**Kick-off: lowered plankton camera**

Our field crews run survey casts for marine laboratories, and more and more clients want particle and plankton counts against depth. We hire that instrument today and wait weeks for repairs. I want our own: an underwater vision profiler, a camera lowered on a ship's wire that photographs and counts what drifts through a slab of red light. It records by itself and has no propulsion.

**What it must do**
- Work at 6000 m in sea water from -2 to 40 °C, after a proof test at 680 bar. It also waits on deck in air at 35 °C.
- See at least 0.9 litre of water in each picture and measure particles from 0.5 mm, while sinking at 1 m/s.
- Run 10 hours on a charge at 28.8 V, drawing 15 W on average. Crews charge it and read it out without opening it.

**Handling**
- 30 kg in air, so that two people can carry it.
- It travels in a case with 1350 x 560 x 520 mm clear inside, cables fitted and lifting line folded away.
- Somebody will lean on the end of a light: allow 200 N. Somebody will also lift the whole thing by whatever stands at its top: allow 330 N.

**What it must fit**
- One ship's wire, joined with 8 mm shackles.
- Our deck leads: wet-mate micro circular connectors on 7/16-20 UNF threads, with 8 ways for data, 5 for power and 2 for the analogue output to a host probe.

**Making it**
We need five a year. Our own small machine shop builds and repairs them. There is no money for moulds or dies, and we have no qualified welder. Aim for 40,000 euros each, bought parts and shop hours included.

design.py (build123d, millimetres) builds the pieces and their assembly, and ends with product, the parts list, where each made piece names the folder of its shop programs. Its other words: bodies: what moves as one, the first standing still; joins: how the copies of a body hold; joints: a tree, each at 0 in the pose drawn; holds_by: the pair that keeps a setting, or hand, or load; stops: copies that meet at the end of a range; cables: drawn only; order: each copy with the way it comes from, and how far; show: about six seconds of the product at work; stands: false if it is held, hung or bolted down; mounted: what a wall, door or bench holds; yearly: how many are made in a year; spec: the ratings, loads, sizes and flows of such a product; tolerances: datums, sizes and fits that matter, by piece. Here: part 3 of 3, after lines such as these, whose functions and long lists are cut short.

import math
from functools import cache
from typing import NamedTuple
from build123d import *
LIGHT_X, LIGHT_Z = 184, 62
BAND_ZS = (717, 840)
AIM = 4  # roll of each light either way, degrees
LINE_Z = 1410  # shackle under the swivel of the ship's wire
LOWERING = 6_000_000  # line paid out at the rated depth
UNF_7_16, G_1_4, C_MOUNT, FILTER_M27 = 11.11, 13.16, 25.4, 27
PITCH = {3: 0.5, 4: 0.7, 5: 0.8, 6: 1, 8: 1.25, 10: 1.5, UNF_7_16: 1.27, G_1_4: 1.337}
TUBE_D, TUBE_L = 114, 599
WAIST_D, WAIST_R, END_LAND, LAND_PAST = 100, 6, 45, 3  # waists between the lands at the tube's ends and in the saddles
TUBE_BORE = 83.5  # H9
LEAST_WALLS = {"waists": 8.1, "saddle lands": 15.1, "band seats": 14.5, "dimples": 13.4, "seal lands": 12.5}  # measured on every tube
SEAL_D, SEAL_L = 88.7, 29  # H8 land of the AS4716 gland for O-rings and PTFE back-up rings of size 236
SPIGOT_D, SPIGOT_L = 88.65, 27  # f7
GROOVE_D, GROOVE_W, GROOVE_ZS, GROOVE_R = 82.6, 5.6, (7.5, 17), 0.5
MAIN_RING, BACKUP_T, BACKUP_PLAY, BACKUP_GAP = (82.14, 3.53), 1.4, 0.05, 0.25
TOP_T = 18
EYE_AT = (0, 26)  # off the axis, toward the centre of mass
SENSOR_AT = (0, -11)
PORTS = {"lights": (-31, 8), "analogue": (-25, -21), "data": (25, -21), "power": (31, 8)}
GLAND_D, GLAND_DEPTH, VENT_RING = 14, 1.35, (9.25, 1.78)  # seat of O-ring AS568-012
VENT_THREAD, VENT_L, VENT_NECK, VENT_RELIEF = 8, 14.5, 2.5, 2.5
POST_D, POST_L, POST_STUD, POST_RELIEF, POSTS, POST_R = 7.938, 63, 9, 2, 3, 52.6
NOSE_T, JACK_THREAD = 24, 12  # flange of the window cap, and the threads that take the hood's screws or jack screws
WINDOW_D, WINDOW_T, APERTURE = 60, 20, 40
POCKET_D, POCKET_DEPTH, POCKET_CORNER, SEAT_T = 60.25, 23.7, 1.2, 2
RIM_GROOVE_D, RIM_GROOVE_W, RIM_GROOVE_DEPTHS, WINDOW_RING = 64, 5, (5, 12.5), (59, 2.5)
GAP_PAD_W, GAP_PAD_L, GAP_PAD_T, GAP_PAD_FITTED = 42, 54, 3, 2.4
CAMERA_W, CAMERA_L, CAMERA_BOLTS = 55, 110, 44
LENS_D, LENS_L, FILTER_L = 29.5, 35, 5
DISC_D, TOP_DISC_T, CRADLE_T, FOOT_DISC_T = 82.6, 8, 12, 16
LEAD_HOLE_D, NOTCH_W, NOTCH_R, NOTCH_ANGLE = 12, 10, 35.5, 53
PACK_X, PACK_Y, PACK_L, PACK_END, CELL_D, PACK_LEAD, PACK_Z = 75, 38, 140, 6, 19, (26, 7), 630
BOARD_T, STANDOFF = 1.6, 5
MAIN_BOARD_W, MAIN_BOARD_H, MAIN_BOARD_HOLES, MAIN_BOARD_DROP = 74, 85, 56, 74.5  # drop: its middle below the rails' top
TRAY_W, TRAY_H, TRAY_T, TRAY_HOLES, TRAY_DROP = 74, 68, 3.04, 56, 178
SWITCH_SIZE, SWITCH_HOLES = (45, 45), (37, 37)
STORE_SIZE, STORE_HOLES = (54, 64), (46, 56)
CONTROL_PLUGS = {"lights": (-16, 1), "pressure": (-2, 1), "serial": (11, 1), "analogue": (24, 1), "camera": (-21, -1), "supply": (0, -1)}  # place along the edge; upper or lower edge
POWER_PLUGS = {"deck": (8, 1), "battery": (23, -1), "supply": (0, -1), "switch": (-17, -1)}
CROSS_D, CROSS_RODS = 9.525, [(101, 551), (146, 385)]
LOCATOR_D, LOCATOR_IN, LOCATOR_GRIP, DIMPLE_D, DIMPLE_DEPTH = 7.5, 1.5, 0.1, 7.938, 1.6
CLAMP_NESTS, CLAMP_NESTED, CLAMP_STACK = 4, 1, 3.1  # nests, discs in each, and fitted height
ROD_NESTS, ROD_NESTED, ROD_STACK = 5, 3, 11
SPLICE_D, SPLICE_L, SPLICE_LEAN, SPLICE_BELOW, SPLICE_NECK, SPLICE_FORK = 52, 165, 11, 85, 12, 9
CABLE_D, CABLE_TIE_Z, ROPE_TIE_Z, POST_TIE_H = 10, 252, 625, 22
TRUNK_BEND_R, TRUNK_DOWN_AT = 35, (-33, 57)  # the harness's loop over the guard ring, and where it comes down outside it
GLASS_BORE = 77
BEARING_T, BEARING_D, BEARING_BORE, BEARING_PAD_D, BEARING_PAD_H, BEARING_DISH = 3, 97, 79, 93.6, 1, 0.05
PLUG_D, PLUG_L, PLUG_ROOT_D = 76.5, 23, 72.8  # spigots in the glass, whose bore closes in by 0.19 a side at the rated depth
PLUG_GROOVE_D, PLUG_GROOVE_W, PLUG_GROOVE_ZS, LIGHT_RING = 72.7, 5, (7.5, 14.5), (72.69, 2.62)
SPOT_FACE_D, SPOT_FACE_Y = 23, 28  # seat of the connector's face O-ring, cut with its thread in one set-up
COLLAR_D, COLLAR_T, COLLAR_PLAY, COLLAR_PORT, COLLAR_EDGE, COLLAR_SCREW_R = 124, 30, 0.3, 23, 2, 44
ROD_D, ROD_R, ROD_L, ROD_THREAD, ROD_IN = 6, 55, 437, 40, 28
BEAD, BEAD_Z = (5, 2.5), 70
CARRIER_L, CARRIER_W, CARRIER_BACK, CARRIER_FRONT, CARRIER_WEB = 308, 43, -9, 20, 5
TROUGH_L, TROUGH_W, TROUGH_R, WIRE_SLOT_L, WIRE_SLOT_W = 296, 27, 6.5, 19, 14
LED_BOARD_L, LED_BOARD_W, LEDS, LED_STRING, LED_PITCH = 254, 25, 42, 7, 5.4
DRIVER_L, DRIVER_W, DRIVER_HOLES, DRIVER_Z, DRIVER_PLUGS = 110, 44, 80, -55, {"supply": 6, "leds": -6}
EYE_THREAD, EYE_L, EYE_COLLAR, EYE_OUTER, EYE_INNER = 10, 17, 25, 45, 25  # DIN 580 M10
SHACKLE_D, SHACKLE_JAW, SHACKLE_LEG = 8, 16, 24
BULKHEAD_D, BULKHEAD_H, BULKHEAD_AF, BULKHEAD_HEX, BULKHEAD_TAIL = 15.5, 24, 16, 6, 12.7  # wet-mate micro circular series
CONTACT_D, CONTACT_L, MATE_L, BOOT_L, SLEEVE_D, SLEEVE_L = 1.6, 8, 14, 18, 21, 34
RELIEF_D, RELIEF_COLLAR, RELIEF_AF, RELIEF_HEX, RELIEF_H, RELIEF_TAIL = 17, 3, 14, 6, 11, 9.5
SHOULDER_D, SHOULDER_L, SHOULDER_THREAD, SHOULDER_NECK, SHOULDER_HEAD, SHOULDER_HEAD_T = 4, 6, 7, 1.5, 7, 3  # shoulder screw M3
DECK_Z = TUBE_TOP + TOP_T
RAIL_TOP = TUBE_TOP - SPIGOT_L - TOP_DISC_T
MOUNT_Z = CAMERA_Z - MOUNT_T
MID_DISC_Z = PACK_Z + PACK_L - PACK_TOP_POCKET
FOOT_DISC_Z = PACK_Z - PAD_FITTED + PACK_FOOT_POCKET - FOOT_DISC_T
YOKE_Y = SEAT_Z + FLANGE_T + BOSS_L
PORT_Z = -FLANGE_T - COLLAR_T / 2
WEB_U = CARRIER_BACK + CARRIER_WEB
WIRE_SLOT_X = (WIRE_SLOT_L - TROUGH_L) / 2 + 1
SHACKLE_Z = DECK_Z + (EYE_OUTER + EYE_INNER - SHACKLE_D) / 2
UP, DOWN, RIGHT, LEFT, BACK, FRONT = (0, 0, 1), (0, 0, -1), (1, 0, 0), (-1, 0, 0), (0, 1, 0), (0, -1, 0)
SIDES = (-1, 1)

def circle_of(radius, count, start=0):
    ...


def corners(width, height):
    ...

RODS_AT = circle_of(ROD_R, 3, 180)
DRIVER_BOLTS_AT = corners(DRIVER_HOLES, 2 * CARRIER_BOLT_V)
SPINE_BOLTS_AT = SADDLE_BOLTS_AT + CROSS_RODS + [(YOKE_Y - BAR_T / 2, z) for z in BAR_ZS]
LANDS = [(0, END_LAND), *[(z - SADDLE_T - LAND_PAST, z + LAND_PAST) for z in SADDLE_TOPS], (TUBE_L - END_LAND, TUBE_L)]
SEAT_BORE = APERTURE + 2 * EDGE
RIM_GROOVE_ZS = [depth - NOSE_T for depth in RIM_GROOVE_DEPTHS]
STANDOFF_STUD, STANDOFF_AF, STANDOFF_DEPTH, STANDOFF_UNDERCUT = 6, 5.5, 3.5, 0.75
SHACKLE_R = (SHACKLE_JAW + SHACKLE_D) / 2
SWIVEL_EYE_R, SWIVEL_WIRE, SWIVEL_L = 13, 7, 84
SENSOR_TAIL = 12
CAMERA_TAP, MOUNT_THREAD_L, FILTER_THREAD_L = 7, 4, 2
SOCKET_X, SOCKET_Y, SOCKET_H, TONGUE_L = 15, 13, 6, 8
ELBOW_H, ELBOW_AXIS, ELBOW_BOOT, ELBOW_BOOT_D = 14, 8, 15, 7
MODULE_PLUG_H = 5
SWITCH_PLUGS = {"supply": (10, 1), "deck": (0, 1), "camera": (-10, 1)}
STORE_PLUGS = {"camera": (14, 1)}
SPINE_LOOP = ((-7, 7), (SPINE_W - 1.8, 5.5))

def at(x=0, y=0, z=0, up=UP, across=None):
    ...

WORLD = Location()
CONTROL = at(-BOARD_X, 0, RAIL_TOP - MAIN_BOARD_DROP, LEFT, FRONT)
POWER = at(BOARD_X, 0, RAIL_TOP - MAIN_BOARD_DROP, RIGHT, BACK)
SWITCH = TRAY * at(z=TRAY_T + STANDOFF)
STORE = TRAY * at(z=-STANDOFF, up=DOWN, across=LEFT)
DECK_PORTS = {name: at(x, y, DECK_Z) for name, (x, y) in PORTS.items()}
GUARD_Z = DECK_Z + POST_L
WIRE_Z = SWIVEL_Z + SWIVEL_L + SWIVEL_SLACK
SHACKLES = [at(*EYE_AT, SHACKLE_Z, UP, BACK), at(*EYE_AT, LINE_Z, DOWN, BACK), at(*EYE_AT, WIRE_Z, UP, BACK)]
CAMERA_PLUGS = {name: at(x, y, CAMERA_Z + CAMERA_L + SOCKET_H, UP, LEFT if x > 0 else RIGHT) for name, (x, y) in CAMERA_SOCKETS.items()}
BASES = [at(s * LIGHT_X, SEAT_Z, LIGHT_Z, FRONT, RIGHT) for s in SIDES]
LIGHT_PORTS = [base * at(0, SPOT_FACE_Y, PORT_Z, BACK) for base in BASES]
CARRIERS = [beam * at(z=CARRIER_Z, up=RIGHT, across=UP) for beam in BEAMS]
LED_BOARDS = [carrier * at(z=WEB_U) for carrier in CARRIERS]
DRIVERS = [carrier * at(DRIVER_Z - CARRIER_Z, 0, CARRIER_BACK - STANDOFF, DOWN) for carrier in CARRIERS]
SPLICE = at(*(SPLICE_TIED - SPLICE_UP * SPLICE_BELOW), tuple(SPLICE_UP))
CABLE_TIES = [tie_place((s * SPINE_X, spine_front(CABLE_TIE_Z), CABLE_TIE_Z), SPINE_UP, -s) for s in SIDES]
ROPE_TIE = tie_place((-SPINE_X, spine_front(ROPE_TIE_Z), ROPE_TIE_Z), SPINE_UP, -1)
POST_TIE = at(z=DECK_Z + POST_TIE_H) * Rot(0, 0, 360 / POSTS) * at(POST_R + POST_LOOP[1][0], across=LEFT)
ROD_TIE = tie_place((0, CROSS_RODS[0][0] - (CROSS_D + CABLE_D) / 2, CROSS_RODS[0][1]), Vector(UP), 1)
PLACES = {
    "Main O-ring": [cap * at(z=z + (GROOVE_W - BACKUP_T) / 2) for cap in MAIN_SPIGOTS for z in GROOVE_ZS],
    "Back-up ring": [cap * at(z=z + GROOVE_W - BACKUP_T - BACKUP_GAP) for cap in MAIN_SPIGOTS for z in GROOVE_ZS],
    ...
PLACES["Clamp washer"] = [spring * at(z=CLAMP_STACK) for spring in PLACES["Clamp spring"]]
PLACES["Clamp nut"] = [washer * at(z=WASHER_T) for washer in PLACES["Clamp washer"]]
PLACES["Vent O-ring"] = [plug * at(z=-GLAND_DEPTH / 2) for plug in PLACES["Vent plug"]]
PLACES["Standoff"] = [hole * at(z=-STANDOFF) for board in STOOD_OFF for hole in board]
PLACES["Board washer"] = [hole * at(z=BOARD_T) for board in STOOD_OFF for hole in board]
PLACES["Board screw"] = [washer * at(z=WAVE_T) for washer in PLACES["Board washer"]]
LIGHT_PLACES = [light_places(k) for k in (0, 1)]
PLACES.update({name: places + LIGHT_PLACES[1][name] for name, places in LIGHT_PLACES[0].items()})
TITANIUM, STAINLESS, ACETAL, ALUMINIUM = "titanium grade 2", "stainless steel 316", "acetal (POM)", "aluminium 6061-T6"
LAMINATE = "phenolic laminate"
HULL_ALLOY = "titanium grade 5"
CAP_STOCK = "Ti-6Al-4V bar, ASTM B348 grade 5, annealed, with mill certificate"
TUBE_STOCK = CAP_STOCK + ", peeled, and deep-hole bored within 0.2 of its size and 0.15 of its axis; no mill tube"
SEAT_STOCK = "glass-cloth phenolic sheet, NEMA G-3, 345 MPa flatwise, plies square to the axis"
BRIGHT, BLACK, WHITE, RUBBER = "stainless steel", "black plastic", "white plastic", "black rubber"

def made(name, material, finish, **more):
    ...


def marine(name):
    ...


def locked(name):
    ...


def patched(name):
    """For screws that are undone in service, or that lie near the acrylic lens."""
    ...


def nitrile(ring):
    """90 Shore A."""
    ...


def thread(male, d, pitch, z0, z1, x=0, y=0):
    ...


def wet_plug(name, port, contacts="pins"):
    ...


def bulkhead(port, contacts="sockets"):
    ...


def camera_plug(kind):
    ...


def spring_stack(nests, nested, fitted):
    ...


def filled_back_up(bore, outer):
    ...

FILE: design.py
def sleeve(finish):
    return {"bought": "locking sleeve for micro circular wet-mate connectors", "material": ACETAL, "finish": finish, "grams": 8,
            "threads": [thread(False, BULKHEAD_D, 1.27, 0, 8)]}


def nylon_tie(length, finish):
    return {"bought": f"cable tie 3.6 x {length}, nylon, 180 N", "material": "PA6", "finish": finish, "grams": 1, "flexible": True}


PIECES = {
    **made("Pressure tube", HULL_ALLOY, "polished stainless steel", order=TUBE_STOCK),
    **made("Top cap", HULL_ALLOY, BRIGHT, order=CAP_STOCK),
    **made("Window cap", HULL_ALLOY, BRIGHT, order=CAP_STOCK),
    **made("Seat washer", LAMINATE, "#d8dcb0 plastic", order=SEAT_STOCK),
    **made("Window cushion", ACETAL, BLACK),
    **made("Window retainer", TITANIUM, BRIGHT),
    **made("Hood", ACETAL, BLACK),
    **made("Guard post", STAINLESS, BRIGHT, threads=[thread(True, 5, PITCH[5], -POST_RELIEF, -POST_STUD)]),
    **made("Guard ring", TITANIUM, BRIGHT),
    **made("Vent plug", TITANIUM, BRIGHT, threads=[thread(True, VENT_THREAD, PITCH[VENT_THREAD], -VENT_NECK - VENT_RELIEF, -VENT_L)]),
    **made("Lens baffle", ACETAL, BLACK),
    **made("Camera mount", ALUMINIUM, "black anodised aluminium"),
    **made("Heat shoe", ALUMINIUM, "black anodised aluminium"),
    **made("Top disc", ACETAL, WHITE),
    **made("Middle disc", ACETAL, WHITE),
    **made("Foot disc", ACETAL, WHITE),
    **made("Chassis rail", ALUMINIUM, "aluminium"),
    **made("Module tray", "aluminium 5052-H32", "aluminium"),
    **made("Battery pad", "foam", "black foam"),
    **made("Control board", "FR4", "green plastic"),
    **made("Power board", "FR4", "green plastic"),
    **made("Spine plate", TITANIUM, BRIGHT),
    **made("Saddle", ACETAL, BLACK),
    **made("U-bolt", STAINLESS, BRIGHT),
    **made("Band liner", ACETAL, BLACK),
    **made("Clamp bar", TITANIUM, BRIGHT),
    **made("Cross rod", TITANIUM, BRIGHT),
    **made("Yoke bar", TITANIUM, BRIGHT),
    **made("Yoke", TITANIUM, BRIGHT),
    **made("Light base cap", HULL_ALLOY, BRIGHT, order=CAP_STOCK),
    **made("Light tip cap", HULL_ALLOY, BRIGHT, order=CAP_STOCK),
    **made("Light collar", ACETAL, BLACK, threads=[thread(False, ROD_D, PITCH[ROD_D], -COLLAR_T / 2, COLLAR_T / 2, x, y) for x, y in RODS_AT]),
    **made("Bearing washer", LAMINATE, "#d8dcb0 plastic", order=SEAT_STOCK),
    **made("Tie rod", TITANIUM, BRIGHT, threads=[thread(True, ROD_D, PITCH[ROD_D], 0, ROD_THREAD), thread(True, ROD_D, PITCH[ROD_D], ROD_L - ROD_THREAD, ROD_L)]),
    **made("End disc", ACETAL, WHITE),
    **made("LED carrier", ALUMINIUM, "black anodised aluminium"),
    **made("Shroud", "phenolic laminate", "#7a3018 plastic"),
    **made("Slit mask", "aluminium 5052-H32", "black anodised aluminium"),
    **made("LED board", "FR4", BLACK),
    **made("Flash driver board", "FR4", "green plastic"),
    "Main O-ring": nitrile(MAIN_RING), "Window O-ring": nitrile(WINDOW_RING), "Vent O-ring": nitrile(VENT_RING),
    "Light O-ring": nitrile(LIGHT_RING), "Rod bead": nitrile(BEAD),
    "Back-up ring": {"bought": "split back-up ring MS28774, size 236", "material": "PTFE", "finish": WHITE, "grams": 2, "flexible": True},
    "Light back-up ring": filled_back_up(PLUG_GROOVE_D, GLASS_BORE), "Window back-up ring": filled_back_up(WINDOW_D, RIM_GROOVE_D),
    "Clamp spring": spring_stack(CLAMP_NESTS, CLAMP_NESTED, CLAMP_STACK), "Rod spring": spring_stack(ROD_NESTS, ROD_NESTED, ROD_STACK),

    "Gap pad": {"bought": f"thermal gap pad {GAP_PAD_L} x {GAP_PAD_W} x {GAP_PAD_T}, silicone, 3 W/mK, 30 Shore 00, self-adhesive", "material": "silicone", "finish": "grey rubber", "grams": 20},
    "Shoe screw": {"bought": "shoulder screw 4 x 6, M3, 12.9, thread lock", "material": "alloy steel 12.9", "finish": "blackened steel", "grams": 1.7,
                   "threads": [thread(True, 3, PITCH[3], -SHOULDER_NECK, -SHOULDER_THREAD)]},
    "Top cap screw": patched("ISO4762 M5x30"), "Window cap screw": patched("ISO4762 M5x35"), "Retainer screw": locked("ISO10642 M4x12"),
    "Hood screw": patched("ISO4762 M5x12"), "Guard screw": locked("ISO7380 M5x12"), "Dowel": marine("ISO2338 4x12"),
    "Mount screw": locked("ISO4762 M4x12"), "Camera screw": locked("ISO4762 M3x10"), "Rail screw": locked("ISO4762 M4x12"),
    "Chassis screw": locked("ISO4762 M4x16"), "Cradle screw": marine("ISO7380 M3x16"), "Baffle screw": patched("ISO7380 M3x8"),
    "Saddle ball": marine(f"BALL {LOCATOR_D:g}"), "Board washer": marine("DIN137 M3"), "Jack nut": patched("ISO4032 M6"),
    "Tray screw": locked("ISO7380 M3x8"), "Board screw": marine("ISO7380 M3x5"), "Spine screw": locked("ISO7380 M6x20"),
    "Clamp washer": marine("ISO7089 M6"), "Clamp nut": marine("ISO7040 M6"), "Yoke bolt": locked("ISO4017 M8x20"),
    "Collar screw": locked("ISO4762 M5x20"), "Rod nut": marine("ISO4032 M6"), "Tip nut": marine("ISO7040 M6"),
    "Disc screw": patched("ISO4762 M4x12"), "Carrier screw": patched("ISO4762 M4x12"), "LED screw": patched("ISO7380 M3x6"),
    "Mask screw": patched("ISO7380 M3x6"), "Aim washer": marine("ISO7089 M6"), "Aim bolt": patched("ISO4017 M6x20"),
    "Standoff": {"bought": "male-female hexagon standoff M3 x 5 + 6, 5.5 across flats, brass", "material": "brass", "finish": "brass", "grams": 1.23,
                 "threads": [thread(True, 3, PITCH[3], -STANDOFF_UNDERCUT, -STANDOFF_STUD), thread(False, 3, PITCH[3], STANDOFF, STANDOFF - STANDOFF_DEPTH)]},
    "Lifting eye": {**marine("eye bolt DIN580 M10, 230 kg, stainless A4, thread lock"), "grams": 110, "threads": [thread(True, EYE_THREAD, PITCH[EYE_THREAD], 0, -EYE_L)]},
    "Shackle": {**marine("dee shackle 8 mm, stainless A4, 500 kg: bow"), "grams": 46,
                "threads": [{"male": False, "d": SHACKLE_D, "pitch": PITCH[SHACKLE_D], "from": [-SHACKLE_JAW / 2, 0, 0], "to": [-SHACKLE_JAW / 2 - SHACKLE_D, 0, 0]}]},
    "Shackle pin": {**marine("screw pin of a dee shackle 8 mm, stainless A4"), "grams": 19,
                    "threads": [thread(True, SHACKLE_D, PITCH[SHACKLE_D], -SHACKLE_JAW - SHACKLE_D, -SHACKLE_JAW - 2 * SHACKLE_D)]},
    "Line swivel": {**marine("eye-and-eye wire swivel, stainless A4, 500 kg"), "grams": 150},  # its two halves turn on each other, and are drawn as one
    "Window": {"bought": "sapphire window 60 h7 x 20, faces flat and parallel within 0.005, rim polished to Ra 0.4, with a polished 15 degree lead-in at the inner edge",
               "material": "glass", "finish": "clear", "grams": 224},
    "Glass tube": {"bought": "borosilicate pressure tube 95 x 9 x 364, ends lapped flat within 0.005 and square within 0.025, seal bores ground to H8 with polished 15 degree lead-ins, proof-tested to 680 bar", "material": "glass", "finish": "clear", "grams": 1973},
    # The lens converges a little, as the glass tube in water spreads the beam: the slab is 26 thick under the camera.
    "Collimating lens": {"bought": "linear Fresnel lens 29 x 2, cut to length, focal length 17.5", "material": "acrylic", "finish": "clear", "grams": 21},
    "Harness connector": bulkhead("lights"), "Analogue connector": bulkhead("analogue"), "Data connector": bulkhead("data"), "Power connector": bulkhead("power"),
    "Lamp connector": bulkhead("lights", "pins"), "Lamp plug": wet_plug("in-line cable connector", "lights", "sockets"),
    "Cable plug": wet_plug("in-line cable connector", "lights"), "Shorting plug": wet_plug("shorting plug", "power"),
    "Analogue dummy plug": wet_plug("dummy plug", "analogue"), "Data dummy plug": wet_plug("dummy plug", "data"),
    "Camera power plug": camera_plug("circular push-pull"), "Camera USB plug": camera_plug("USB-A"), "Camera network plug": camera_plug("RJ45"),
    # It lets out the gas of a failed cell or of a leak, and is the housing's port for the vacuum test and for dry gas.
    "Relief valve": {"bought": "subsea pressure relief valve with vacuum port and face O-ring, opens at 0.7 bar from inside, tight to 800 bar from outside, 7/16-20 UNF",
                     "material": TITANIUM, "finish": BRIGHT, "grams": 12, "threads": [thread(True, UNF_7_16, PITCH[UNF_7_16], 0, -RELIEF_TAIL)]},
    "Locking sleeve": sleeve("#b0202a plastic"), "Light sleeve": sleeve(BLACK),
    "Harness splice": {"bought": "moulded Y splice for subsea cable, one lead to two, 800 bar", "material": "rubber CR", "finish": RUBBER, "grams": 400},
    "Spine tie": nylon_tie(140, WHITE), "Rod tie": nylon_tie(140, WHITE), "Post tie": nylon_tie(140, WHITE), "Splice tie": nylon_tie(300, BLACK),
    "Pressure sensor": {"bought": "pressure sensor 700 bar, G1/4 with face seal, 5 V, 0.5 to 4.5 V out", "material": TITANIUM, "finish": BRIGHT, "grams": 35,
                        "threads": [thread(True, G_1_4, PITCH[G_1_4], 0, -SENSOR_TAIL)]},
    "Camera": {"bought": "monochrome smart camera 1.3 megapixels, C-mount, Ethernet, USB, with temperature read-out, 12 V 8 W, -10 to 50 C", "material": ALUMINIUM, "finish": "dark grey paint", "grams": 400,
               "threads": [thread(False, C_MOUNT, 0.794, 0, 6)] + [thread(False, 3, PITCH[3], 0, CAMERA_TAP, x, y) for x, y in corners(CAMERA_BOLTS, CAMERA_BOLTS)]},
    # Lens and filter are glass in aluminium barrels; each is drawn as one solid
    "Camera lens": {"bought": "C-mount lens 9 mm f/1.4 with locked rings", "material": ALUMINIUM, "finish": "black paint", "grams": 55,
                    "threads": [thread(True, C_MOUNT, 0.794, 0, MOUNT_THREAD_L), thread(False, FILTER_M27, 0.5, -LENS_L, 3 - LENS_L)]},
    "Red filter": {"bought": "band-pass filter 625 nm in a mount, M27 x 0.5", "material": ALUMINIUM, "finish": "#801010 plastic", "grams": 8,
                   "threads": [thread(True, FILTER_M27, 0.5, 0, FILTER_THREAD_L)]},
    "Battery": {"bought": "lithium-ion battery pack 8S2P 28.8 V 6 Ah with protection board and thermistor", "material": "PVC", "finish": "blue plastic", "grams": 830},  # the material is its sleeve's
    "Network module": {"bought": "Ethernet switch module, 10/100, 12 V 0.7 W", "material": "FR4", "finish": "green plastic", "grams": 16},
    "Storage module": {"bought": "USB solid-state disk module 64 GB, 5 V 1 W", "material": "FR4", "finish": "green plastic", "grams": 20},
    "Lead grommet": {"bought": "sleeve grommet 7 x 5 x 6, silicone", "material": "silicone", "finish": RUBBER, "grams": 0.2},
    "Desiccant bag": {"bought": "self-adhesive silica gel bag 10 g", "material": "fabric", "finish": "white fabric", "grams": 10},
}


def every(*names):
    return [f"{name}-{k + 1}" for name in names for k in range(len(PLACES.get(name, [WORLD])))]


def some(name, *numbers):
    return [f"{name}-{n}" for n in numbers]


def of_light(name, k):
    count = len(LIGHT_PLACES[0][name]) if name in LIGHT_PLACES[0] else len(DRIVER_BOLTS_AT) if name in ("Standoff", "Board washer", "Board screw") else 1
    return some(name, *range(k * count + 1, (k + 1) * count + 1))


def of_board(name, k):
    return some(name, *range(4 * k + 1, 4 * k + 5))


SHARED_WITH_LIGHTS = ("Vent plug", "Vent O-ring", "Desiccant bag", "Standoff", "Board washer", "Board screw")
LIGHTS = ("light A", "light B")
BODIES = {"line": ["Line swivel-1", *some("Shackle", 2, 3), *some("Shackle pin", 2, 3)]}
BODIES |= {light: [copy for name in (*LIGHT_PLACES[0], *SHARED_WITH_LIGHTS) for copy in of_light(name, k)] for k, light in enumerate(LIGHTS)}
BODIES["profiler"] = [copy for copy in every(*PIECES) if not any(copy in body for body in BODIES.values())]


def put(what, way=None, travel=30, **more):
    return {"put": [what] if isinstance(what, str) else what, **({"from": list(way), "travel": travel} if way else {}), **more}


def group(name, *steps):
    return {"group": name, "steps": list(steps)}


def light_steps(k):
    """One light, built from its base cap to its tip."""
    its = lambda name: of_light(name, k)
    beam, behind = (-SIDES[k], 0, 0), (SIDES[k], 0, 0)
    return [
        group(f"lamp {k + 1}",
              put(its("LED carrier")), put(its("Lead grommet"), BACK), put(its("LED board"), beam), put(its("LED screw"), beam), put(its("Collimating lens"), beam),
              put(its("Slit mask"), beam), put(its("Mask screw"), beam), put(its("Standoff"), behind), put(its("Flash driver board"), behind),
              put(its("Board washer"), behind), put(its("Board screw"), behind), put(its("Desiccant bag"), behind), put(its("End disc")[:1], BACK), put(its("Carrier screw")[:2], BACK)),
        group(f"tip {k + 1}",
              put(its("Light tip cap")), put(its("Bearing washer")[1:], BACK), put(its("Light back-up ring")[2:], in_place="opened"), put(its("Light O-ring")[2:], BACK)),
        group(f"rods {k + 1}", put(its("Tie rod")), put(its("Rod nut"), BACK, 45), put(its("Rod bead"), FRONT, ROD_L), put(its("Jack nut"), FRONT, 45)),
        group(LIGHTS[k],
              put(its("Light base cap")), put(its("Light collar"), BACK, 50), put(its("Collar screw"), DOWN, 45), put(its("Lamp connector"), UP, 55),
              put(its("Bearing washer")[:1], FRONT), put(its("Light back-up ring")[:2], in_place="opened"), put(its("Light O-ring")[:2], FRONT),
              put(f"@lamp {k + 1}", FRONT), put(its("Disc screw"), FRONT, CARRIER_L + 20),
              put(its("Shroud"), FRONT, CARRIER_L + 10), put(its("End disc")[1:], FRONT), put(its("Carrier screw")[2:], FRONT),
              put(its("Glass tube"), FRONT, ROD_L), put(f"@rods {k + 1}", FRONT, ROD_L), put(f"@tip {k + 1}", FRONT, 50), put(its("Rod spring"), FRONT),
              put(its("Tip nut"), FRONT), put(its("Vent O-ring"), FRONT), put(its("Vent plug"), FRONT)),
    ]


CAMERA_LEADS = every("Camera power plug", "Camera USB plug", "Camera network plug")
ORDER = [
    group("camera",
          put("Camera-1"), put("Camera lens-1", DOWN), put("Red filter-1", DOWN), put("Camera mount-1", DOWN, 60), put(every("Camera screw"), DOWN, 60)),
    group("window end",
          put("Window cap-1"), put("Seat washer-1", DOWN), put(every("Window back-up ring"), in_place="opened"), put(every("Window O-ring"), DOWN), put("Window-1", DOWN),
          put("Window cushion-1", DOWN), put("Window retainer-1", DOWN), put(every("Retainer screw"), DOWN), put(some("Back-up ring", 3, 4), in_place="opened"), put(some("Main O-ring", 3, 4), UP)),
    group("rails", put("Top disc-1"), put(every("Chassis rail"), DOWN), put(every("Rail screw"), UP)),
    group("tray",
          put("Module tray-1"), put(of_board("Standoff", 4), RIGHT), put(of_board("Standoff", 5), LEFT), put("Network module-1", RIGHT),
          put(of_board("Board washer", 4), RIGHT), put(of_board("Board screw", 4), RIGHT), put("Storage module-1", LEFT), put(of_board("Board washer", 5), LEFT), put(of_board("Board screw", 5), LEFT)),
    group("top end",
          put("Top cap-1"), put(some("Back-up ring", 1, 2), in_place="opened"), put(some("Main O-ring", 1, 2), DOWN), put("Lifting eye-1", UP, 45), put("Pressure sensor-1", UP),
          put("Relief valve-1", UP), put(every("Harness connector", "Analogue connector", "Data connector", "Power connector"), UP, 45),
          put("@rails", DOWN), put(every("Chassis screw"), DOWN),
          put(of_board("Standoff", 2), LEFT), put("Control board-1", LEFT), put(of_board("Board washer", 2), LEFT), put(of_board("Board screw", 2), LEFT),
          put(of_board("Standoff", 3), RIGHT), put("Power board-1", RIGHT), put(of_board("Board washer", 3), RIGHT), put(of_board("Board screw", 3), RIGHT),
          put("@tray", RIGHT, 45), put(every("Tray screw"), RIGHT), put("Middle disc-1", DOWN, MID_DISC_Z - MOUNT_Z + 20), put("Cradle screw-1", FRONT), put("Cradle screw-2", BACK),
          put("Battery-1", DOWN, MID_DISC_Z - MOUNT_Z + 20), put("Battery pad-1", DOWN, PACK_Z - MOUNT_Z), put("Foot disc-1", DOWN, PACK_Z - MOUNT_Z + 20),
          put("Cradle screw-3", FRONT), put("Cradle screw-4", BACK), put("@camera", DOWN, CAMERA_L + 20), put(every("Mount screw"), DOWN),
          *[put(what, way) for k, way in ((1, LEFT), (2, RIGHT)) for what in (f"Gap pad-{k}", f"Heat shoe-{k}", some("Shoe screw", 2 * k - 1, 2 * k))],
          # The camera is plugged in, focused and locked here, on the open chassis; the window end lies loose on the baffle for each trial.
          *[put(plug, path=[[0, 0, TONGUE_L + 2], [way * CAMERA_W, 0, 0]]) for plug, way in zip(CAMERA_LEADS, (1, 1, -1))],
          put("Lens baffle-1", DOWN, 50), put(every("Baffle screw"), DOWN, 45), put("Desiccant bag-3", RIGHT)),
    group("housing",
          put("Pressure tube-1"), put("Dowel-1", UP), put("@window end", DOWN, 40), put(every("Window cap screw"), DOWN, 45), put("Hood-1", DOWN, 60), put(every("Hood screw"), DOWN),
          put("@top end", UP, TUBE_L + 20), put(every("Top cap screw"), UP, 40),
          put("Shackle-1", UP, 40), put("Shackle pin-1", BACK, 50), put(every("Analogue dummy plug", "Data dummy plug", "Shorting plug"), UP, 70), put(some("Locking sleeve", 2, 3, 4), UP, 70),
          put(every("Guard post"), UP), put("Guard ring-1", UP), put(every("Guard screw"), UP)),
    *light_steps(0), *light_steps(1),
    group("frame",
          put("Spine plate-1"), put(every("Saddle", "Cross rod", "Yoke bar"), RIGHT), put(every("Spine screw")[:len(SPINE_BOLTS_AT)], LEFT),
          put("Spine plate-2", RIGHT), put(every("Spine screw")[len(SPINE_BOLTS_AT):], RIGHT), put(some("Dowel", 2, 3), BACK), put(every("Saddle ball"), FRONT),
          put("Yoke-1", BACK), put(every("Yoke bolt"), BACK)),
    put("@frame"),
    *[step for k, light in enumerate(LIGHTS) for step in (put("@" + light, FRONT), put(of_light("Aim washer", k), BACK), put(of_light("Aim bolt", k), BACK))],
    put("Harness splice-1", FRONT, 80), put("@housing", FRONT, 80), put(every("Band liner"), FRONT, 70), put(every("U-bolt"), FRONT, 180),
    put(every("Clamp bar"), BACK), put(every("Clamp spring"), BACK), put(every("Clamp washer"), BACK), put(every("Clamp nut"), BACK),
    put(every("Cable plug", "Lamp plug"), UP, 70), put(["Locking sleeve-1", *every("Light sleeve")], UP, 70),
    put(every("Splice tie", "Rod tie", "Post tie", "Spine tie"), in_place="tied"),
    put("Line swivel-1", UP), put("Shackle-2", DOWN, 40), put("Shackle pin-2", BACK, 50), put("Shackle-3", UP, 40), put("Shackle pin-3", BACK, 50),
]


def point(frame, x=0, y=0, z=0):
    return tuple((frame * Pos(x, y, z)).position)


def cable(d, finish, body, *points, last=None):
    """A smooth run through the points; its last point may lie on another body."""
    run = [Vector(p) for p in points]
    steps = [(b - a).normalized() for a, b in zip(run, run[1:])]
    ways = [steps[0], *[(a + b).normalized() for a, b in zip(steps, steps[1:])], steps[-1]]
    bodies = [body] * (len(run) - 1) + [last or body]
    return {"d": d, "finish": finish, "through": [[b, [round(v, 2) for v in p], [round(v, 3) for v in w]] for b, p, w in zip(bodies, run, ways)]}


def plug_lead(frame, plug, height=MAIN_BOARD_H, z=BOARD_T + 3):
    """The last 6 mm of a lead into a plug at a board's edge."""
    x, edge = plug
    return [point(frame, x, edge * (height / 2 + gap), z) for gap in (6, 0)]


def cap_lead(xy, tail=BULKHEAD_TAIL, aside=0):
    return [(xy[0] + aside, xy[1], z) for z in (DECK_Z - tail, RAIL_TOP + 8, RAIL_TOP + 1)]


def past_battery(angle, socket, *bends):
    """Down through the notches of both cradle discs, and by the bends, each a radius, an angle and a height, into a plug of the camera."""
    (x, y), = circle_of(NOTCH_R + 1, 1, angle)
    plug = CAMERA_PLUGS[socket]
    return [*[(x, y, z) for z in (MID_DISC_Z + CRADLE_T, MID_DISC_Z, FOOT_DISC_Z + FOOT_DISC_T, FOOT_DISC_Z + 2, FOOT_DISC_Z)],
            *[(*circle_of(r, 1, a)[0], plug.position.Z + ELBOW_AXIS + h) for r, a, h in bends], *[point(plug, ELBOW_BOOT + run, 0, ELBOW_AXIS) for run in (1, 0)]]


def seizing(shackle, body):
    """Wire through the pin's eye and round the bow, so that the pin cannot unscrew."""
    eye, leg, r, z = SHACKLE_JAW / 2 + 2 * SHACKLE_D, SHACKLE_R, SHACKLE_D / 2 + 1, 1.5 * SHACKLE_D
    return cable(0.8, BRIGHT, body, *[point(shackle, *p) for p in ((eye, 0, -3), (eye, 0, 7), (leg + r, 2, z), (leg, r, z), (leg - r, 0, z), (leg, -r, z), (leg + r, 0, z + 1))])


def over_guard():
    """The harness leans back from its plug, so that it has room to turn over the guard ring."""
    span, r = Vector(TRUNK_DOWN_AT) - Vector(PORTS["lights"]), TRUNK_BEND_R
    start, lean = Vector(point(TRUNK, z=2)), math.acos(span.length / 2 / r)
    back = [(r * math.cos(a) - r, r * math.sin(a)) for a in (lean * k / 4 for k in range(4))]
    over = [(span.length - r - r * math.cos(a), r * (2 * math.sin(lean) + math.sin(a))) for a in ((math.pi + lean) * k / 12 - lean for k in range(13))]
    return [point(TRUNK), *[tuple(start + span.normalized() * out + Vector(UP) * rise) for out, rise in back + over], (*TRUNK_DOWN_AT, GUARD_Z)]


def battery_lead(d, finish, aside):
    (x, y), (along, edge) = PACK_LEAD, POWER_PLUGS["battery"]
    return cable(d, finish, "profiler", (x, y + aside, PACK_Z + PACK_L), (x, y + aside, MID_DISC_Z + CRADLE_T), (29, 22 + aside, RAIL_TOP - TRAY_DROP),
                 *plug_lead(POWER, (along + aside, edge)))


def light_cables(k):
    s, carrier, driver, port = SIDES[k], CARRIERS[k], DRIVERS[k], LIGHT_PORTS[k]
    boot, slot = BULKHEAD_H + MATE_L + BOOT_L, WEB_U - CARRIER_WEB / 2

    def into_driver(name, pin):
        return [point(driver, -DRIVER_L / 2 - gap, DRIVER_PLUGS[name] + pin * PIN_PITCH, BOARD_T + 3) for gap in (6, 0)]

    def supply_lead(finish, pin):
        aside = pin * LEAD_D
        return cable(LEAD_D, finish, LIGHTS[k], point(port, aside, 0, -BULKHEAD_TAIL), point(port, aside, 0, -BULKHEAD_TAIL - 9), point(BASES[k], aside, 0, PORT_Z + 6),
                     point(carrier, -CARRIER_L / 2, -aside), point(carrier, -TROUGH_L / 2, -aside), point(carrier, WIRE_SLOT_X, -3 - aside, slot), *into_driver("supply", pin))

    def flash_lead(finish, pin):
        return cable(LEAD_D, finish, LIGHTS[k], *into_driver("leds", pin)[::-1], point(carrier, WIRE_SLOT_X - 3, 3.5 - pin * LEAD_D, slot - 2),
                     *[point(LED_BOARDS[k], -LED_BOARD_L / 2 - gap, pin * PIN_PITCH, BOARD_T + 3) for gap in (3, 0)])

    return [
        cable(CABLE_D, RUBBER, "profiler", point(SPLICE, s * SPLICE_FORK, 0, -SPLICE_NECK), point(SPLICE, s * SPLICE_FORK, 0, -SPLICE_NECK - 2),
              point(CABLE_TIES[k], SPINE_LOOP[0][0]), (s * 140, 196, 222), point(port, z=boot + 8), point(port, z=boot), last=LIGHTS[k]),
        supply_lead(RED, 1), supply_lead(WHITE, 0), supply_lead(BLACK, -1),  # plus, trigger, ground
        flash_lead(RED, 0.5), flash_lead(BLACK, -0.5),  # anodes, cathodes
    ]


LEAD_D, PIN_PITCH = 1.2, 2  # JST PH plugs
KNOT_Z, KNOT_D, KNOT_L = 1280, 14, 16  # the rope is doubled from its shackle up to a knot
GREY, RED, ROPE = "grey plastic", "red plastic", "#c8d4c0 fabric"
BOW_Z = SHACKLE_LEG + SHACKLE_R
TRUNK = DECK_PORTS["lights"] * at(z=BULKHEAD_H + MATE_L + BOOT_L)
MODULE_LEAD = BOARD_T + MODULE_PLUG_H / 2

# Supply rails
#   28.8 V, 3 A: battery, fuse F1 and the main switch Q1 of the power board, which the shorting plug turns on. Charged on deck at 33.6 V, 1.5 A.
#   28.8 V, 1 A: fuse F3, for both flash drivers, by way of the control board and the harness. Each flash draws 2 A from the driver's capacitors.
#   12 V, 1 A: converter U1 of the power board, for the network module, and for the camera through the switch Q1 of the control board.
#   5 V, 1 A: converter U2 of the power board, for the control board and the pressure sensor. The camera feeds the storage by USB.
# The control board reads the pressure sensor and fires the camera and both drivers. There is no motor and no stop button.
# It powers the camera only during a cast or on the deck's command, and cuts it off when the camera reports 48 C.
CABLES = [
    cable(8, ROPE, "line", (*EYE_AT, LINE_Z - BOW_Z), (*EYE_AT, SHACKLE_Z + BOW_Z), last="profiler"),
    cable(8, ROPE, "profiler", (*EYE_AT, SHACKLE_Z + BOW_Z), (EYE_AT[0] + 8, EYE_AT[1], DECK_Z + 110), (EYE_AT[0] + 3, EYE_AT[1], KNOT_Z)),
    cable(KNOT_D, ROPE, "profiler", (*EYE_AT, KNOT_Z), (*EYE_AT, KNOT_Z + KNOT_L)),
    cable(6, BRIGHT, "line", (*EYE_AT, WIRE_Z + BOW_Z), (*EYE_AT, WIRE_Z + SWIVEL_L)),
    cable(6, ROPE, "profiler", (*EYE_AT, SHACKLE_Z + BOW_Z), (-28, 25, DECK_Z + 58), (-52, 22, DECK_Z + 30), (-62, 20, DECK_Z - 10), (-70, 22, 880), (-74, 24, BAND_ZS[1]),
          (-74, 28, BAND_ZS[0]), (-70, 42, 650), point(ROPE_TIE, SPINE_LOOP[0][0]), (-50, 66, 595), (-45, CROSS_RODS[0][0] - 6, CROSS_RODS[0][1] + 4)),
    cable(CABLE_D, RUBBER, "profiler", *over_guard(),
          *[point(POST_TIE, z=z) for z in (12, 0, -12)], (-22, 98, 900), (-35, 116, 770), (-20, 106, 660), point(ROD_TIE), point(SPLICE, z=SPLICE_L + SPLICE_NECK + 10), point(SPLICE, z=SPLICE_L + SPLICE_NECK)),
    *light_cables(0), *light_cables(1),
    cable(3, GREY, "profiler", *cap_lead(PORTS["lights"]), *plug_lead(CONTROL, CONTROL_PLUGS["lights"])),
    cable(2, GREY, "profiler", *cap_lead(PORTS["analogue"]), *plug_lead(CONTROL, CONTROL_PLUGS["analogue"])),
    cable(2.5, GREY, "profiler", *cap_lead(SENSOR_AT, SENSOR_TAIL), *plug_lead(CONTROL, CONTROL_PLUGS["pressure"])),
    cable(2, GREY, "profiler", *cap_lead(PORTS["data"], aside=-2), (0, -18, RAIL_TOP - 12), *plug_lead(CONTROL, CONTROL_PLUGS["serial"])),
    cable(3, "blue plastic", "profiler", *cap_lead(PORTS["data"], aside=2), *[(23, -30, RAIL_TOP - drop) for drop in (25, 40, 100, 115)],
          *plug_lead(SWITCH, SWITCH_PLUGS["deck"], SWITCH_SIZE[1], MODULE_LEAD)),
    cable(3.5, RED, "profiler", *cap_lead(PORTS["power"]), *plug_lead(POWER, POWER_PLUGS["deck"])),
    battery_lead(2, RED, -2.5), battery_lead(1, WHITE, 0), battery_lead(2, BLACK, 2.5),  # plus, thermistor, minus
    cable(3.5, GREY, "profiler", *plug_lead(POWER, POWER_PLUGS["supply"])[::-1], *[(x, 0, RAIL_TOP - MAIN_BOARD_DROP - drop) for x, drop in ((13, 62), (0, 67), (-13, 62))],
          *plug_lead(CONTROL, CONTROL_PLUGS["supply"])),
    cable(2, RED, "profiler", *plug_lead(POWER, POWER_PLUGS["switch"])[::-1], *plug_lead(SWITCH, SWITCH_PLUGS["supply"], SWITCH_SIZE[1], MODULE_LEAD)),
    cable(4, GREY, "profiler", *plug_lead(CONTROL, CONTROL_PLUGS["camera"])[::-1], *past_battery(180 - NOTCH_ANGLE, "power", (28, 128, 5))),
    cable(3, "blue plastic", "profiler", *plug_lead(SWITCH, SWITCH_PLUGS["camera"], SWITCH_SIZE[1], MODULE_LEAD)[::-1], (22, -20, RAIL_TOP - TRAY_DROP + 39),
          (22, -30, RAIL_TOP - TRAY_DROP + 28), *past_battery(-NOTCH_ANGLE, "network", (28, -52, 5))),
    cable(3, BLACK, "profiler", *plug_lead(STORE, STORE_PLUGS["camera"], STORE_SIZE[1], MODULE_LEAD)[::-1], (-12, -20, RAIL_TOP - TRAY_DROP + 48),
          (-22, -28, RAIL_TOP - TRAY_DROP + 30), *past_battery(180 + NOTCH_ANGLE, "storage", (33, 221, 8), (21, 195, 1))),
    seizing(SHACKLES[0], "profiler"), seizing(SHACKLES[1], "line"), seizing(SHACKLES[2], "line"),
]


def seal_fit(spigot_d, root_d, width, grooves, way):
    """A spigot's land between its grooves, and their roots."""
    land = (grooves[0] + width + grooves[1]) / 2
    return [{"at": [spigot_d / 2, 0, way * land], "size": "js7"}] + [{"at": [root_d / 2, 0, way * (z + width / 2)], "size": "h9", "ra": 0.8} for z in grooves]


def seat(r, z, flat=0.02):
    """A face that seals, or that bears glass."""
    return {"at": [r, 0, z], "place": 0.05, "flat": flat, "ra": 0.8}


GLASS_SEAT_R = (BEARING_BORE + BEARING_PAD_D) / 4
product = {
    "name": "Underwater vision profiler, a lowered plankton camera",
    "yearly": 5,
    "pieces": PIECES,
    "bodies": BODIES,
    "joins": [
        ["Lead grommet-1", "LED carrier-1", "glue"], ["Lead grommet-2", "LED carrier-2", "glue"],
        ["Desiccant bag-1", "LED carrier-1", "glue"], ["Desiccant bag-2", "LED carrier-2", "glue"], ["Desiccant bag-3", "Camera-1", "glue"],
        *[[pad, "Camera-1", "glue"] for pad in every("Gap pad")], *[[ball, saddle, "press"] for ball, saddle in zip(every("Saddle ball"), every("Saddle"))],
        *[[bead, rod, "press"] for k in (0, 1) for bead, rod in zip(of_light("Rod bead", k), 2 * of_light("Tie rod", k))],
        ["Dowel-1", "Pressure tube-1", "press"], *[[plug, "Camera-1", "press"] for plug in CAMERA_LEADS],
        ["Splice tie-1", "Harness splice-1", "tie"], ["Splice tie-1", "Cross rod-2", "tie"], ["Rod tie-1", "Cross rod-1", "tie"], ["Post tie-1", "Guard post-2", "tie"],
        ["Spine tie-1", "Spine plate-1", "tie"], ["Spine tie-2", "Spine plate-2", "tie"], ["Spine tie-3", "Spine plate-1", "tie"],
    ],
    "joints": [
        {"name": "lowering", "type": "cord", "on": "line", "moves": "profiler", "at": [*EYE_AT, LINE_Z - BOW_Z], "axis": list(DOWN), "range": [0, LOWERING]},
        *[{"name": f"aim {light[-1]}", "type": "hinge", "on": "profiler", "moves": light, "at": [s * LIGHT_X, YOKE_Y, LIGHT_Z], "axis": list(BACK), "range": [-AIM, AIM],
           "holds_by": [of_light("Aim washer", k)[0], "Yoke-1"]} for k, (s, light) in enumerate(zip(SIDES, LIGHTS))],
    ],
    "stops": [{"joint": f"aim {light[-1]}", "at": s * AIM, "between": [of_light("Aim bolt", k)[0], "Yoke-1"]} for k, light in enumerate(LIGHTS) for s in SIDES],
    "cables": CABLES,
    "order": ORDER,
    # The beams are aimed by hand, with their bolts slack, before the instrument is lowered.
    "show": [{"move": {"aim A": AIM, "aim B": -AIM}, "seconds": 1}, {"move": {"aim A": 0, "aim B": 0}, "seconds": 1},
             {"light": True, "seconds": 1}, {"move": {"lowering": 400}, "seconds": 3, "steady": True}],
    "tolerances": {
        "Pressure tube": {"datums": [[TUBE_D / 2, 0, LAND_PAST]], "least_walls": LEAST_WALLS, "features": [
            *[{"at": [SEAL_D / 2, 0, z], "size": "H8", "ra": 0.8} for z in (SEAL_L / 2, TUBE_L - SEAL_L / 2)],
            {"at": [TUBE_BORE / 2, 0, TUBE_L / 4], "size": "H9", "position": 0.1, "ra": 0.8}, {"at": [WAIST_D / 2, 0, TUBE_L / 4], "size": "h9"},
            *[{"at": [TUBE_D / 2, 0, land[0] + LAND_PAST], "size": "h9", "ra": 0.8} for land in LANDS]]},
        "Top cap": {"features": seal_fit(SPIGOT_D, GROOVE_D, GROOVE_W, GROOVE_ZS, -1) + [seat(0, TOP_T)]},
        "Window cap": {"features": seal_fit(SPIGOT_D, GROOVE_D, GROOVE_W, GROOVE_ZS, 1) + [
            {"at": [POCKET_D / 2, 0, RIM_GROOVE_ZS[0] + RIM_GROOVE_W + 1], "size": "H8", "ra": 0.8}, seat((SEAT_BORE + WINDOW_D) / 4, POCKET_DEPTH - NOSE_T, 0.01),
            *[{"at": [RIM_GROOVE_D / 2, 0, z + RIM_GROOVE_W / 2], "size": "H9", "ra": 0.8} for z in RIM_GROOVE_ZS]]},
        "Seat washer": {"features": [seat((SEAT_BORE + WINDOW_D) / 4, z) for z in (0, SEAT_T)]},
        "Light base cap": {"features": seal_fit(PLUG_D, PLUG_GROOVE_D, PLUG_GROOVE_W, PLUG_GROOVE_ZS, 1) + [
            seat(GLASS_SEAT_R, 0, 0.01), {"at": [BULKHEAD_D / 2, SPOT_FACE_Y, PORT_Z], "place": 0.05, "flat": 0.02, "ra": 0.8}]},
        "Light tip cap": {"features": seal_fit(PLUG_D, PLUG_GROOVE_D, PLUG_GROOVE_W, PLUG_GROOVE_ZS, -1) + [seat(GLASS_SEAT_R, 0, 0.01)]},
        "Bearing washer": {"features": [seat(GLASS_SEAT_R, 0)]},
    },
    "stands": False,
    "mounted": ["Line swivel-1"],  # it hangs on the ship's wire
    # Mass. The loads: a hand on a light's tip, and the whole lifted by its guard.
    "spec": {"grams": 30000, "depth_m": 6000, "volts": 28.8, "watts": 15, "run_hours": 10, "ip": 68, "use": "sea water, outdoor", "celsius": [-2, 40], "ambient": 35,
             "loads": [{"on": "Light tip cap-1", "newtons": 200, "way": list(DOWN)}, {"on": "Guard ring-1", "newtons": 330, "way": list(UP)}]},
}
